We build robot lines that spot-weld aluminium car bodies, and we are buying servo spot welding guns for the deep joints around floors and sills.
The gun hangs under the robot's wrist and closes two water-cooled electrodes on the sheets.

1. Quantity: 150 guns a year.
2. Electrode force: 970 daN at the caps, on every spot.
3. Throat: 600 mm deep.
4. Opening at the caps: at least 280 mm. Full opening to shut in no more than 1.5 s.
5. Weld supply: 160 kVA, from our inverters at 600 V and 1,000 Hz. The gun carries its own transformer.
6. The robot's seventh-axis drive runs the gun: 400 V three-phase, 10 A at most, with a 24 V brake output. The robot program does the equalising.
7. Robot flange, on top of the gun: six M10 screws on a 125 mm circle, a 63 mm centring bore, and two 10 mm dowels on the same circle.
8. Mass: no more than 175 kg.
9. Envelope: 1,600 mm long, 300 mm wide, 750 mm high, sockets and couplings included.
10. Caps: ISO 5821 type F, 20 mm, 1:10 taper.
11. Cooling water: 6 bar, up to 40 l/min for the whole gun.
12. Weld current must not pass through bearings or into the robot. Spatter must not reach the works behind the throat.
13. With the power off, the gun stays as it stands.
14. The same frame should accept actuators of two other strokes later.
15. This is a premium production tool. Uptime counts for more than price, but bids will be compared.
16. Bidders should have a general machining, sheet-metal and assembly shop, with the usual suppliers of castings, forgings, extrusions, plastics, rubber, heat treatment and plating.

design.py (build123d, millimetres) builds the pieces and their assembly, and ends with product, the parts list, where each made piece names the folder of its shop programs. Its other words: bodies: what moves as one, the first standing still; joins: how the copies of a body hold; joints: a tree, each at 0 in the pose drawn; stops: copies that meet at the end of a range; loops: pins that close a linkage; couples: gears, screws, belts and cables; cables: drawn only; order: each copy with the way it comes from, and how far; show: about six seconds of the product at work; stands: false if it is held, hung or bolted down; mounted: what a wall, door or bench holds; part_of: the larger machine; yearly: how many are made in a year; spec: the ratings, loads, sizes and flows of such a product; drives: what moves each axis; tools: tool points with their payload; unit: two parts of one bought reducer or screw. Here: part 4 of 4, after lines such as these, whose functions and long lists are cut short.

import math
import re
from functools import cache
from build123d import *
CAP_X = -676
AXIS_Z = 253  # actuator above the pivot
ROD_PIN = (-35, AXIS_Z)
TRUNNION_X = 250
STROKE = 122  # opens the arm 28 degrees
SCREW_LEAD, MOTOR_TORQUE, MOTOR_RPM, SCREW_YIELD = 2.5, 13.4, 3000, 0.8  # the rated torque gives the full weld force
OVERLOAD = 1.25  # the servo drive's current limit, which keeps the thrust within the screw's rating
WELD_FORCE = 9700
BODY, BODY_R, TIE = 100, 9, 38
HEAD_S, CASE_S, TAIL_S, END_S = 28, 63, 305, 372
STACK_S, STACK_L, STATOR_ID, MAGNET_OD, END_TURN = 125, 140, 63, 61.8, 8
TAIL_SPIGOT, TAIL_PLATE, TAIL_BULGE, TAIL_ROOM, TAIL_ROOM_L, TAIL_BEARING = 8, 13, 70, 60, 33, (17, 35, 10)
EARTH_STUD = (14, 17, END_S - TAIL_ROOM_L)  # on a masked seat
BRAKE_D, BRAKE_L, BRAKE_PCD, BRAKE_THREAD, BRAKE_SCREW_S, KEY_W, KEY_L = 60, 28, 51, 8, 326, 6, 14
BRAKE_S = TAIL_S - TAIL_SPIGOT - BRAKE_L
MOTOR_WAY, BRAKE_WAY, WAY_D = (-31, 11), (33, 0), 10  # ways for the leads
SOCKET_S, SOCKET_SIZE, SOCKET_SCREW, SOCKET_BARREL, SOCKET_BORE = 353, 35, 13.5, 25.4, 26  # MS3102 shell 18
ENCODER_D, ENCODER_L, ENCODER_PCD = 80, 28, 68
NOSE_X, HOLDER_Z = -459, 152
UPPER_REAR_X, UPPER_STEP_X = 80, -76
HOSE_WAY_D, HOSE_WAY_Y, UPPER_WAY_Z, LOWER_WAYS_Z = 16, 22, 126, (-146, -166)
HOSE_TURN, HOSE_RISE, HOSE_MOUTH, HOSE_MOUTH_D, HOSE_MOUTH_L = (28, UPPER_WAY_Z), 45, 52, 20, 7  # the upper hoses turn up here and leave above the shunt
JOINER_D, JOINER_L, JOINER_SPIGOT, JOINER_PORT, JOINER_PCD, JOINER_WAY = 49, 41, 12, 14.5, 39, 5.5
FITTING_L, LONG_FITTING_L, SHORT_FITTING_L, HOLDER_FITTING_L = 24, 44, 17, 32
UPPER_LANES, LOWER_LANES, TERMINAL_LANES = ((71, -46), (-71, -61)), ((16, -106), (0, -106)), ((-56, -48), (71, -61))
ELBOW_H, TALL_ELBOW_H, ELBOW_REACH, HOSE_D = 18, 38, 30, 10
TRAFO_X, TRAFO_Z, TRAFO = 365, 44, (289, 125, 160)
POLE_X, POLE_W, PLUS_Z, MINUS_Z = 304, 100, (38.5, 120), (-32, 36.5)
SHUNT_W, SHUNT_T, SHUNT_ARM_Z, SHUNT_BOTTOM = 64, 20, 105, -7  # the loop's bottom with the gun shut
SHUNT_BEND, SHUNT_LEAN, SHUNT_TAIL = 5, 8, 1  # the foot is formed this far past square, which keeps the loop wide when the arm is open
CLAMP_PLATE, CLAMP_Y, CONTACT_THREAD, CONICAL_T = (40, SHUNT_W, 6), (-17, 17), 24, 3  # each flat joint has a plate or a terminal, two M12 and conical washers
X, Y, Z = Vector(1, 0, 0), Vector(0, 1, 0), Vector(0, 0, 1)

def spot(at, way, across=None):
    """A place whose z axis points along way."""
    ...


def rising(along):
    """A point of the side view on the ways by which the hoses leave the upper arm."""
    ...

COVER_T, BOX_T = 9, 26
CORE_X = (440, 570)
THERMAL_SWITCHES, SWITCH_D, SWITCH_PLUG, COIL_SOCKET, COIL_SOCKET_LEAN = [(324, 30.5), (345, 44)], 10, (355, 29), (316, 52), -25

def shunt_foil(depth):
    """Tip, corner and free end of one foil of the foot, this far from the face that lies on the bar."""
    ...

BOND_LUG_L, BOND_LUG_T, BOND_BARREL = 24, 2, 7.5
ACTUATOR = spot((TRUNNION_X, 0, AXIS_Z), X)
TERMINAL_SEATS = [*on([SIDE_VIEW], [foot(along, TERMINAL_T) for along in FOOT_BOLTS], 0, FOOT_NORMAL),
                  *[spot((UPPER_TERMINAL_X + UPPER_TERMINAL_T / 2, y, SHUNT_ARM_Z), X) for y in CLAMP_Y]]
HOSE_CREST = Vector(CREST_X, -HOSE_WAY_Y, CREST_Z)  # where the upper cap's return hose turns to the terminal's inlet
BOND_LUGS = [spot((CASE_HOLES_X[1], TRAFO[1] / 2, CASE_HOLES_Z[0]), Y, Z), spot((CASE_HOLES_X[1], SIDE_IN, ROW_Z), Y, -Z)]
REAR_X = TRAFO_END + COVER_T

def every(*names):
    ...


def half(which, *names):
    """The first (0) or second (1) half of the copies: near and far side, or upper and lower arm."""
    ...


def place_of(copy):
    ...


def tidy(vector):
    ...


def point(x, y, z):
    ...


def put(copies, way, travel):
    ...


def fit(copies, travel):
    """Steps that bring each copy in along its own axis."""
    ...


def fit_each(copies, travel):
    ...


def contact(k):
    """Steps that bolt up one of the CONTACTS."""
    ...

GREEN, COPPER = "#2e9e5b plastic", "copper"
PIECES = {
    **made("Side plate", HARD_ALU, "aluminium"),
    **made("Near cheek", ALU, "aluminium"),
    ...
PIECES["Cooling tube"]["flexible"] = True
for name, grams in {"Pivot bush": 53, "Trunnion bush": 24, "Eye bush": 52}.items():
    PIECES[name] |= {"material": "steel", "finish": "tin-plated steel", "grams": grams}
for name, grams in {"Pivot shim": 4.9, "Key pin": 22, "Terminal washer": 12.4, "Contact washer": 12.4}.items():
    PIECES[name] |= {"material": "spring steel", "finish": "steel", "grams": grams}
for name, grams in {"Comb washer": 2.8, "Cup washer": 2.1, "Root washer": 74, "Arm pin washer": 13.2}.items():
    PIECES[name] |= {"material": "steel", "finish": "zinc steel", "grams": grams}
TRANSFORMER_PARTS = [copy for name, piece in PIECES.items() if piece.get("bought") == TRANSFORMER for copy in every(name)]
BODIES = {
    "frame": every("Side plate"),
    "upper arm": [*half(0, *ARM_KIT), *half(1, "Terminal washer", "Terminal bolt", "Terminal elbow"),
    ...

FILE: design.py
def arm_steps(k, arm, name):
    """Holder, cap and water block go into the upper (0) or lower (1) arm."""
    def mine(*names):
        return half(k, *names)
    return [
        {"group": f"{name} connector", "steps": [{"put": mine("Holder connector")}, put(mine("Connector ring"), -X, 20), *fit(mine("Holder fitting", "Tube nipple"), 20)]},
        {"group": f"{name} holder", "steps": [  # the tube is threaded down the bore ahead of the connector
            {"put": mine("Holder")}, put(f"@{name} connector", X, 30), {"put": mine("Cooling tube"), "in_place": "threaded"},
            *fit(mine("Connector screw"), 60), *fit(mine("Sense lug"), 20), *fit(mine("Sense screw"), 20)]},
        {"group": f"{name} block", "steps": [{"put": mine("Water block")}, *fit(mine("Block fitting", "Short fitting", "Block plug"), 20), *fit(every("Line valve")[k:], 30)]},
        {"group": name, "steps": [
            {"put": [arm]}, *fit(mine("Key pin"), 80), put(f"@{name} holder", -X, 200), *fit(mine("Front clamp bolt", "Rear clamp bolt"), 100),
            *fit(mine("Front clamp washer", "Rear clamp washer"), 30), *fit(mine("Front clamp nut", "Rear clamp nut"), 30), put(mine("Cap"), Z * (2 * k - 1), 20),
            put(f"@{name} block", Y * (2 * k - 1), 60), *fit(mine("Block screw"), 50)]},
    ]


ORDER = [
    *arm_steps(0, "Upper arm-1", "upper arm"),
    {"group": "near lever", "steps": [{"put": ["Lever-1"]}, *fit(["Pivot bush-1"], 40), *fit(["Pin flange-1"], 20), *fit(half(0, "Pin flange screw"), 30)]},
    {"group": "far lever", "steps": [{"put": ["Lever-2"]}, *fit(["Pivot bush-2"], 40), *fit(["Pin flange-2"], 20), *fit(half(1, "Pin flange screw"), 30)]},
    {"group": "moving arm", "steps": [
        {"put": ["@upper arm"]}, *fit(every("Arm sleeve", "Bolt sleeve"), 90), *fit("Arm bush", 90), put("Lever insulator-1", -Y, 30), put("Lever insulator-2", Y, 30), put("@near lever", -Y, 40), put("@far lever", Y, 40),
        *fit(every("Arm pin", "Lever bolt"), 160), *fit("Arm keeper screw", 30), *fit(every("Arm pin washer", "Lever washer"), 30), *fit(every("Arm pin nut", "Lever nut"), 30)]},
    *arm_steps(1, "Lower arm-1", "lower arm"),
    {"group": "fixed arm", "steps": [
        {"put": ["@lower arm"]}, *fit("Root sleeve", 110), *fit("Root bush", 110),
        put("Lower terminal-1", TERMINAL_SEATS[0].z_axis.direction, 40), *fit(half(0, "Terminal washer"), 20), *fit(half(0, "Terminal bolt"), 80), *fit(half(0, "Terminal elbow"), 20)]},
    {"group": "upper terminal", "steps": [{"put": ["Upper terminal-1"]}, *fit(half(1, "Terminal elbow"), 20)]},
    {"group": "transformer", "steps": [
        {"put": TRANSFORMER_PARTS}, *fit("Transformer elbow", 20),
        put("Deck insulator-1", Z, 30), put("Transformer deck-1", Z, 40), *fit(every("Screw cup")[:4], 30), *fit(every("Cup washer")[:4], 30), *fit("Transformer top bolt", 70),
        *fit("Bond lug", 20), *fit("Bond washer", 20), *fit("Bond screw", 30),
        put(every("Transformer post"), -Z, 30), put("Cross beam-1", -Z, 40), *fit(every("Screw cup")[4:], 30), *fit(every("Cup washer")[4:], 30), *fit("Transformer bottom bolt", 100),
        put("Hose comb-1", -Z, 70), *fit("Comb washer", 20), *fit("Comb screw", 30), put(every("Plus bar", "Return link"), -X, 40), *contact(1), *contact(2),
        put(every("Manifold post"), -Z, 30), put("Manifold carrier-1", -Z, 40), *fit("Carrier screw", 70)]},
    {"group": "manifold", "steps": [
        {"put": ["Manifold-1"]}, *fit(every("Gallery plug", "Vent plug", "Drain cock", "Manifold fitting"), 25), *fit_each(every("Manifold elbow"), 25),
        put(["Main valve-2", "Return handle-1"], X, 25), put(["Main valve-1", "Feed handle-1"], X, 25)]},
    {"group": "rotor", "steps": [
        {"put": every("Screw tube", "Actuator rod", "Roller", "Roller carrier", "End buffer")},
        put(["Thrust bearing inner ring-1", "Thrust bearing outer ring-1"], -X, 290), put(["Thrust bearing inner ring-2", "Thrust bearing outer ring-2"], -X, 270),
        put("Tab washer-1", -X, 250), put("Shaft nut-1", -X, 250), put("Magnet rotor-1", X, 280), put("Brake key-1", Z, 20)]},
    {"group": "front head", "steps": [{"put": ["Front head-1"]}, put("Rod guide-1", -X, 60), put("Rod seal-1", -X, 20), put("Head ring-1", X, 20)]},
    {"group": "rear housing", "steps": [{"put": ["Rear housing-1"]}, put("Housing ring-1", -X, 20), *fit("Earth lug", 45), *fit("Earth screw", 45)]},
    {"group": "encoder", "steps": [{"put": every("Encoder cover", "Encoder board", "Feedback socket")}, put("Cover ring-1", -X, 20)]},
    {"group": "yoke", "steps": [{"put": ["Yoke-1"]}, *fit("Trunnion bush", 30)]},
    {"group": "rod end", "steps": [{"put": ["Rod eye-1"]}, *fit("Eye bush", 40), put("Push rod-1", X, 30), *fit("Grease nipple", 20)]},
    {"group": "actuator", "steps": [
        {"put": ["Motor case-1"]}, put(every("Stator", "Stator winding"), X, 220), put("@rotor", -X, 340), put("@front head", -X, 240), *fit("Head screw", 60),
        put(every("Brake body", "Brake disc"), X, 130), put(every("Rear bearing inner ring", "Rear bearing outer ring"), X, 100), put("@rear housing", X, 130), *fit("Housing screw", 100), *fit("Brake screw", 90),
        # the leads are drawn out through the side bores and soldered there; their slack goes back into the open rear room
        *fit(every("Power socket", "Brake socket"), 20), *fit("Socket screw", 30), *fit("Encoder disc", 30), *fit("Spindle screw", 30), put("@encoder", X, 30), *fit("Encoder screw", 40),
        put("@yoke", -X, 200), *fit("Yoke screw", 90), put("Rod nut-1", -X, 50), put("@rod end", -X, 40)]},
    {"group": "flange", "steps": [{"put": ["Flange plate-1"]}, *fit("Centring disc", 20), *fit(every("Disc screw", "Robot dowel"), 30), put(every("Cross plate"), -Z, 20), *fit("Robot screw", 90)]},
    # the three pins stand in the near plate and locate everything that follows; the conductors are bolted to the arms last
    {"put": ["Side plate-1"]}, *fit(["Pivot pin-1", "Root pin-2"], 230), put("Arm spacer-1", Y, 230), *fit(["Root pin-1"], 230), *fit(every("Keeper screw") + half(0, "Spacer screw"), 40),
    put(["Root insulator-1", "Pivot shim-1"], Y, 210), put("@fixed arm", Y, 200), put("@moving arm", Y, 210), put(["Root insulator-2", "Pivot shim-2"], Y, 100), put("Arm spacer-2", Y, 100),
    put("@transformer", Y, 180), *fit(half(0, "Frame washer", "Beam washer"), 20), *fit(half(0, "Frame bolt", "Beam bolt"), 50),
    put("Side plate-2", Y, 60), *fit(half(1, "Spacer screw"), 40), *fit(every("Pivot washer", "Root washer"), 40), *fit(every("Pivot nut", "Root nut"), 40),
    *fit(half(1, "Frame washer", "Beam washer"), 20), *fit(half(1, "Frame bolt", "Beam bolt"), 50),
    *contact(3), *fit("Guard post", 30), *fit("Shunt guard", 20), *fit("Guard screw", 40), put(every("Shunt head", "Shunt foot"), Z, 120),
    # the terminal's inlet slides onto its hose as it goes on
    put("@upper terminal", X, 30), *fit(half(1, "Terminal washer"), 20), *fit(half(1, "Terminal bolt"), 80), *contact(0),
    *fit("Trunnion insert", 30), *fit("Insert screw", 30),
    put("@actuator", Z, 150), *fit("Trunnion pin", 60), *fit("Trunnion screw", 30), put(every("Eye spacer"), Z, 70), *fit("Rod pin", 160), *fit("Pin cap", 20), *fit("Pin cap screw", 30),
    put("Near cheek-1", -Y, 40), put("Far cheek-1", Y, 40), *fit("Cheek dowel", 60), *fit(every("Cheek washer", "Cheek front washer"), 30), *fit(every("Cheek bolt", "Deck bolt", "Cheek front bolt"), 70),
    put("@flange", Z, 80), *fit("Flange dowel", 50), *fit(every("Flange screw", "Cross plate screw"), 50),
    put("@manifold", -Z, 60), *fit("Manifold screw", 80),
    {"group": "spatter guard", "steps": [{"put": ["Strap-1"]}, put("Spatter flap-1", X, 130), *fit("Flap washer", 20), *fit("Flap nut", 20)]},
    {"put": ["@spatter guard"], "path": [[-160, 0, 0], [0, -260, 0]]}, *fit("Strap screw", 30), *fit("Rating plate", 20),
]

# Electrics. The robot's controller and the welding inverter stand in cabinets of their own; the fuses and the residual current breaker are there, and their cables end at the sockets.
#   600 V 1000 Hz, 270 A from the inverter: Weld socket, primary leads, both primary windings.
#   Protective earth, from the Weld socket's third pin: to the transformer's case, by the earth link to the secondary's centre tap and Minus pole (IEC 62135-1), and by a 16 mm2 bond from the case to the frame.
#   12.3 V DC, 8.8 kA (42 kA short): Plus pole, Plus bar, Shunt foot, its loop, Shunt head, Upper arm, Holder, Cap, the sheets, Cap, Holder, Lower arm, Lower terminal, Return link, Minus pole.
#   400 V three-phase, 8 A (10 A at its current limit) from the robot's seventh-axis drive: Power socket, four cores of 1.5 mm2, Stator winding; its earth pin goes to the stack and to the Earth screw.
#   24 V, 0.5 A from the drive's brake output: Brake socket, red lead, Brake body, black lead. The twin lead of the winding's thermistor uses the socket's other two poles.
#   5 V, 0.2 A from the drive's feedback input: Feedback socket, encoder lead, Encoder board.
#   Electrode voltage: a red lead from each Holder to the Sense socket; with the current coil and thermal switches it leaves by the Signal socket to the weld timer.
#   The robot's stop button inhibits the inverter and stops the axis in category 1 (IEC 60204-1): the drive brakes it within 3 mm of rod, then takes the torque off.
#   The brake only holds the arm at rest, which asks 0.1 N m; if the supply fails, the drive shorts the winding to stop it.
# Water, 32 l/min: green hoses feed and red ones return four circuits: upper cap and upper terminal in series, lower cap, lower terminal and transformer.
FEED, RETURN, SENSE, EARTH = "#12a553 rubber", "#c0281e rubber", "red plastic", "#9ac81e plastic"
BEND = 3.6  # diameters
LEAD_PITCH, CORE_PITCH = 2.3, 2.6  # of the three thin leads in the brake's way, and of the motor's cores


def cable(d, finish, *legs):
    """Each leg is a body and the corners of the way along it; between two legs the cable hangs free."""
    through = []
    for body, *corners in legs:
        corners = [Vector(corner) for corner in corners]
        ways = [(b - a).normalized() for a, b in zip(corners, corners[1:])]
        stops = [(corners[0], ways[0])]
        for corner, before, after in zip(corners[1:], ways, ways[1:]):
            turn, radius = math.radians(before.get_angle(after)) / 2, BEND * d
            apex = [(corner + (after - before).normalized() * radius * (1 / math.cos(turn) - 1), (before + after).normalized())] if turn > math.pi / 8 else []
            stops += [(corner - before * radius * math.tan(turn), before), *apex, (corner + after * radius * math.tan(turn), after)]
        through += [[body, point(*at), tidy(way)] for at, way in [*stops, (corners[-1], ways[-1])]]
    return {"d": d, "finish": finish, "through": through}


def leaving(copy, end, straight=18):
    """Two corners of a hose that is pushed into a fitting of this length, or into an elbow whose mouth is at this point."""
    place = place_of(copy) * (spot(end, X) if isinstance(end, tuple) else Pos(0, 0, end))
    return [(place * Pos(0, 0, z)).position for z in (-12, straight)]


def mouth(copy, length):
    """A point of the waterway just inside a straight fitting, or an elbow's stem."""
    return point(*(place_of(copy) * Pos(0, 0, length - 4)).position)


def entering(*fitting):
    return leaving(*fitting)[::-1]


def inside(*corners):
    return "actuator", *[(ACTUATOR * Pos(corner)).position for corner in corners]


def along(lane, *stations):
    return [(x, *lane) for x in stations]


def out_of_arm(y, drop=0):
    """The corners of a hose or lead at its turn in the upper arm and outside the mouth of its way."""
    return [(x + drop / 2, y, z - drop) for x, z in (HOSE_TURN, rising(HOSE_MOUTH + 10))]


def motor_core(finish, a, b):
    """From the winding to the power socket; a and b are its place in the bundle."""
    x, y, s = MOTOR_WAY[0] - 1 + a * CORE_PITCH / 2, MOTOR_WAY[1] + b * CORE_PITCH / 2, SOCKET_S + a * CORE_PITCH / 2
    return cable(2.4, finish, inside((x, y, STACK_S + STACK_L + END_TURN - 1), (x, y, s), (4 - TAIL_BULGE, y, s)))


def sense_lead(up):
    """From a holder's lug, round the nose and into the arm's far pocket."""
    corners = [(-471, 9, 182), (-463.5, 16.5, 182), (-462.5, 38, 177), (-400, 36.5, 175), (-375, 36.5, 172), (-356, 41, 172), (-350, 42, 184), (-320, 42, 184)]
    return [(x, y, up * z) for x, y, z in corners]


def shunt_loop(depth, y):
    front, bottom, (end_x, end_z), lean = UPPER_REAR_X + depth, SHUNT_BOTTOM + depth, shunt_foil(depth)[-1], math.radians(SHUNT_LEAN)
    rise = (end_z - bottom) / (1 + math.sin(lean))  # radii of the arc up to the foot, and of the one down from the head
    fall = end_x - rise * math.cos(lean) - front
    arcs = [(fall, -math.pi / 4), (fall, 0), (rise, math.pi / 4), (rise, math.pi / 2 + lean)]
    bend = [["frame", point(front + fall + r * math.sin(a), y, bottom + r - r * math.cos(a)), tidy((math.cos(a), 0, math.sin(a)))] for r, a in arcs]
    return {"d": SHUNT_T / 2, "finish": COPPER, "through": [["upper arm", point(front, y, SHUNT_ARM_Z - CLAMP_PLATE[0] / 2 + 1), [0, 0, -1]], *bend]}


LOW_MOUTH, TALL_MOUTH = (ELBOW_REACH, 0, ELBOW_H), (ELBOW_REACH, 0, TALL_ELBOW_H)
WAY_Y, (FEED_WAY_Z, RETURN_WAY_Z) = HOSE_WAY_Y, LOWER_WAYS_Z
RISER_X, RISER_Z, LANE_Y = 235, 20, UPPER_LANES[0][0]  # where the hoses rise to the upper arm, and arch over the shunt to it
BOND_Y = BOND_BARREL / 2
CABLES = [
    # weld current
    *[shunt_loop(depth, k * (SHUNT_W - SHUNT_T / 2) / 6) for depth in (SHUNT_T / 4, SHUNT_T * 3 / 4) for k in range(-3, 4)],
    # upper cap and upper terminal
    cable(HOSE_D, FEED, ("frame", *leaving("Manifold elbow-3", TALL_MOUTH, 37), *along(UPPER_LANES[0], 470, RISER_X), (RISER_X, LANE_Y, RISER_Z)),
          ("upper arm", *out_of_arm(WAY_Y - 2, 1.5)[::-1], (-120, WAY_Y - 2, UPPER_WAY_Z - 1.5), (-190, WAY_Y, 147), (-232, WAY_Y, 147), *entering("Holder fitting-2", HOLDER_FITTING_L))),
    cable(HOSE_D + 4, FEED, ("upper arm", (-277, -JOINER_PORT, HOLDER_Z), (-266, -JOINER_PORT, HOLDER_Z), (-246, -WAY_Y, HOLDER_Z), (-235, -WAY_Y, HOLDER_Z))),  # the return, in a green spatter sleeve
    cable(HOSE_D, RETURN, ("upper arm", leaving("Short fitting-1", SHORT_FITTING_L)[0], out_of_arm(-WAY_Y)[0], HOSE_CREST, leaving("Terminal elbow-3", LOW_MOUTH)[0])),
    cable(HOSE_D, RETURN, ("upper arm", *leaving("Terminal elbow-4", LOW_MOUTH)),
          ("frame", (RISER_X, -LANE_Y, RISER_Z), *along(UPPER_LANES[1], RISER_X, 474), *entering("Manifold elbow-2", TALL_MOUTH, 46))),
    # lower cap
    cable(HOSE_D, FEED, ("frame", *leaving("Manifold fitting-3", LONG_FITTING_L), *along(LOWER_LANES[0], 470, 212), (135, WAY_Y, FEED_WAY_Z - 2), (-38, WAY_Y, FEED_WAY_Z - 2),
                         (-62, 37, -145), (-95, 38, -124), (-125, 38, -122), (-178, WAY_Y, -122), *entering("Holder fitting-4", HOLDER_FITTING_L, 30))),
    cable(HOSE_D, RETURN, ("frame", *leaving("Holder fitting-3", HOLDER_FITTING_L), *entering("Block fitting-2", FITTING_L))),
    cable(HOSE_D, RETURN, ("frame", *leaving("Short fitting-2", SHORT_FITTING_L, 11), (-32, WAY_Y, RETURN_WAY_Z), (140, WAY_Y, RETURN_WAY_Z), *along(LOWER_LANES[1], 245, 440), *entering("Manifold fitting-4", LONG_FITTING_L))),
    # lower terminal
    cable(HOSE_D, FEED, ("frame", *leaving("Manifold elbow-1", TALL_MOUTH, 37), (470, -LANE_Y, -46), *along(TERMINAL_LANES[0], 430, 205), *entering("Terminal elbow-1", LOW_MOUTH, 30))),
    cable(HOSE_D, RETURN, ("frame", *leaving("Terminal elbow-2", LOW_MOUTH, 30), *along(TERMINAL_LANES[1], 205, 474), *entering("Manifold elbow-4", TALL_MOUTH, 46))),
    # transformer
    cable(HOSE_D, FEED, ("frame", *leaving("Manifold fitting-1", LONG_FITTING_L, 22), (462, -14, -50), leaving("Transformer elbow-1", LOW_MOUTH)[0])),
    cable(HOSE_D, RETURN, ("frame", leaving("Transformer elbow-2", LOW_MOUTH)[0], (452, 14, -50), *entering("Manifold fitting-2", LONG_FITTING_L, 22))),
    # electrode voltage
    cable(2, SENSE, ("upper arm", *sense_lead(1), (-245, WAY_Y, 155), (-190, WAY_Y, 155), (-120, WAY_Y + 5, UPPER_WAY_Z + 1), *out_of_arm(WAY_Y + 5, -1)), ("frame", (270, 56.5, 76), (TRAFO_X - 13, 56.5, 76))),
    cable(2, SENSE, ("frame", *sense_lead(-1), (-215, 36, -114), (-100, 28, -114), (-62, WAY_Y, FEED_WAY_Z + 5), (133, WAY_Y, FEED_WAY_Z + 5), (250, 44, -75), (262, 56.5, 64), (TRAFO_X - 13, 56.5, 64))),
    # the rectifier's thermal switches, in series from their plug and back
    *[cable(1.2, "black plastic", ("frame", *[(x, -POLE_W / 2 - 2.5, z) for x, z in ends])) for ends in zip([SWITCH_PLUG, *THERMAL_SWITCHES], [*THERMAL_SWITCHES, SWITCH_PLUG])],
    # motor, earth, brake, thermistor and encoder
    *[motor_core(*core) for core in (("black plastic", -1, -1), ("brown plastic", 1, -1), ("grey plastic", -1, 1), (EARTH, 1, 1))],
    cable(2, EARTH, inside(*[(x, EARTH_STUD[1], SOCKET_S - 2) for x in (4 - TAIL_BULGE, -22)], *[(EARTH_STUD[0] - x, EARTH_STUD[1], EARTH_STUD[2] + 2.6) for x in (22, 16)])),
    *[cable(2, finish, inside((BRAKE_D / 2 - 1, y, BRAKE_S + 8), (BRAKE_WAY[0], y, BRAKE_S + 18), (BRAKE_WAY[0], y, SOCKET_S), (BODY / 2 - 6, y, SOCKET_S)))
      for finish, y in (("red plastic", LEAD_PITCH), ("black plastic", 0))],
    cable(2, "white plastic", inside((BRAKE_WAY[0], -LEAD_PITCH, STACK_S + STACK_L + END_TURN - 1), (BRAKE_WAY[0], -LEAD_PITCH, SOCKET_S), (BODY / 2 - 6, -LEAD_PITCH, SOCKET_S))),
    cable(2, "green plastic", inside((-22, 0, END_S + 6), (-22, 0, END_S + ENCODER_L / 2), (-ENCODER_D / 2 - 1, 0, END_S + ENCODER_L / 2))),
    # primary leads, 70 mm2; earth to the case, to the secondary and to the frame
    *[cable(14, "black rubber", ("frame", (REAR_X + BOX_T + 1, side * 12, TRAFO_Z + 4), (REAR_X, side * 12, TRAFO_Z + 4), (630, side * 23.5, TRAFO_Z), (CORE_X[1] + 29, side * 23.5, TRAFO_Z))) for side in (-1, 1)],
    cable(8, EARTH, ("frame", (REAR_X + BOX_T + 1, 0, TRAFO_Z - 18), (635, 0, TRAFO_Z - 18), (635, 0, TRAFO_Z - 58))),
    cable(6, EARTH, ("frame", (REAR_X + BOX_T + 1, 0, TRAFO_Z - 10), (CORE_X[1] + 29, 0, TRAFO_Z - 10))),
    cable(5.5, EARTH, ("frame", *[(lug * Pos(x, 0, BOND_Y)).position for lug, way in zip(BOND_LUGS, (1, -1)) for x in (BOND_LUG_L - 8, BOND_LUG_L + 30)[::way]])),
]

THRUST = MOTOR_TORQUE * math.tau * SCREW_YIELD / (SCREW_LEAD / 1000)
product = {
    "name": "Heavy X-type servo spot welding gun",
    "yearly": 150,
    "pieces": PIECES,
    "bodies": BODIES,
    "joins": [
        # bushes, spring pins and the bearing's ring have their interference as sold, but are drawn as fitted
        *[[f"Pivot bush-{k}", f"Lever-{k}", "press"] for k in (1, 2)],
        *[[bush, "Yoke-1", "press"] for bush in every("Trunnion bush")],
        ["Eye bush-1", "Rod eye-1", "press"],
        ["Key pin-1", "Upper arm-1", "press"], ["Key pin-2", "Lower arm-1", "press"],
        ["Rear bearing inner ring-1", "Screw tube-1", "press"],
        # the dowels are m6 in H7, a light drive fit that retaining compound secures
        *[[dowel, "Flange plate-1", "press"] for dowel in every("Robot dowel", "Flange dowel")],
        *[[f"Cheek dowel-{k}", "Near cheek-1" if k % 2 else "Far cheek-1", "press"] for k in (1, 2, 3, 4)],
        *[[f"Cap-{k}", f"Holder-{k}", "press"] for k in (1, 2)],  # a self-locking taper that the first squeeze seats
        *[[f"{kind} sleeve-{k}", other, "glue"] for kind, arm in (("Root", "Lower arm-1"), ("Arm", "Upper arm-1")) for k in (1, 2) for other in (arm, f"{kind} bush-{k}")],
        ["Holder-1", "Upper arm-1", "clamp"], ["Holder-2", "Lower arm-1", "clamp"],
        ["Rod guide-1", "Front head-1", "press"], ["Rod seal-1", "Rod guide-1", "press"],
        ["Stator-1", "Motor case-1", "glue"], ["Magnet rotor-1", "Screw tube-1", "glue"], ["End buffer-1", "Screw tube-1", "glue"],
        ["Line valve-1", "Block fitting-1", "press"],  # the fitting's collet grips its stem
        ["Feed handle-1", "Main valve-1", "press"], ["Return handle-1", "Main valve-2", "press"],  # they come on the valves and turn a quarter; drawn open
        ["Rating plate-1", "Side plate-1", "glue"],
    ],
    "joints": [
        {"name": "pivot", "type": "hinge", "on": "frame", "moves": "upper arm", "at": point(0, 0, 0), "axis": [0, 1, 0], "range": [0, 28]},
        {"name": "trunnion", "type": "hinge", "on": "frame", "moves": "actuator", "at": point(TRUNNION_X, 0, AXIS_Z), "axis": [0, 1, 0], "range": [-4.7, 0.6]},
        {"name": "stroke", "type": "slide", "on": "actuator", "moves": "rod", "at": point(TRUNNION_X + HEAD_S, 0, AXIS_Z), "axis": [1, 0, 0], "range": [0, STROKE]},  # it runs up to 12 past 0 as caps wear and arms spring
        {"name": "motor", "type": "hinge", "on": "actuator", "moves": "rotor", "at": point(TRUNNION_X + STACK_S, 0, AXIS_Z), "axis": [1, 0, 0]},
    ],
    "loops": [{"between": ["rod", "upper arm"], "at": point(ROD_PIN[0], 0, AXIS_Z), "axis": [0, 1, 0]}],
    "couples": [{"follows": "motor", "drive": "stroke", "ratio": -360 / SCREW_LEAD, "between": ["Screw tube-1", "Roller-1"], "unit": True}],  # the rollers also spin and orbit
    "drives": [{"joint": "stroke", "by": ["Stator-1", "Magnet rotor-1"], "rated": round(THRUST, -2), "peak": round(OVERLOAD * THRUST, -2), "speed": MOTOR_RPM * SCREW_LEAD / 60, "brake": True}],
    "stops": [{"joint": "stroke", "at": 0, "between": every("Cap")}],  # the controller ends the opening, 3 before the End buffer
    "tools": [{"on": "Cap-1", "at": point(CAP_X, 0, 0), "payload_kg": round(WELD_FORCE / 9.81)}],
    "cables": CABLES,
    "order": ORDER,
    "show": [{"move": {"stroke": STROKE}, "seconds": 1.6}, {"move": {"stroke": 8}, "seconds": 1.5}, {"move": {"stroke": 0}, "seconds": 0.4}, {"move": {"stroke": 0}, "seconds": 0.35},
             {"move": {"stroke": 35}, "seconds": 0.5}, {"move": {"stroke": 35}, "seconds": 0.3}, {"move": {"stroke": 0}, "seconds": 0.6}, {"move": {"stroke": 0}, "seconds": 0.35},
             {"move": {"stroke": 70}, "seconds": 0.9}],
    "stands": False,
    "mounted": ["Flange plate-1"],
    "part_of": "spot welding robot",
    "spec": {
        "grams": 156000,
        "size": [1450, 255, 660],
        "mates": [["Flange plate-1", "PCD 125"]],
        "volts": 600,  # from the inverter, not from the mains
        "watts": 160000,  # VA at 50 % duty
        "work": [{"drive": "stroke", "by": "motor", "out": "pivot", "travel": 27, "newtons": -WELD_FORCE * CAP_X, "rated": round(OVERLOAD * THRUST, -2)}],  # the drive's peak
        "loads": [{"on": "Cap-1", "newtons": WELD_FORCE, "way": [0, 0, 1], "at": point(CAP_X, 0, 0)}, {"on": "Cap-2", "newtons": WELD_FORCE, "way": [0, 0, -1], "at": point(CAP_X, 0, 0)},
                  {"in": "Manifold-1", "bar": 6}],
        "flows": [
            *[{"of": "water", "bar": 6, "in": mouth(f"Holder fitting-{k + 1}", HOLDER_FITTING_L), "out": mouth(f"Holder fitting-{k}", HOLDER_FITTING_L), "bore": 5} for k in (1, 3)],
            {"of": "water", "bar": 6, "in": mouth("Terminal elbow-3", ELBOW_H), "out": mouth("Terminal elbow-4", ELBOW_H), "bore": 7},
            {"of": "water", "bar": 6, "in": mouth("Main valve-1", 80), "out": mouth("Manifold fitting-1", LONG_FITTING_L), "bore": 7},
            {"of": "water", "bar": 6, "in": mouth("Manifold fitting-2", LONG_FITTING_L), "out": mouth("Main valve-2", 80), "bore": 7},
        ],
    },
}
PIECES["Robot screw"]["hosted"] = True
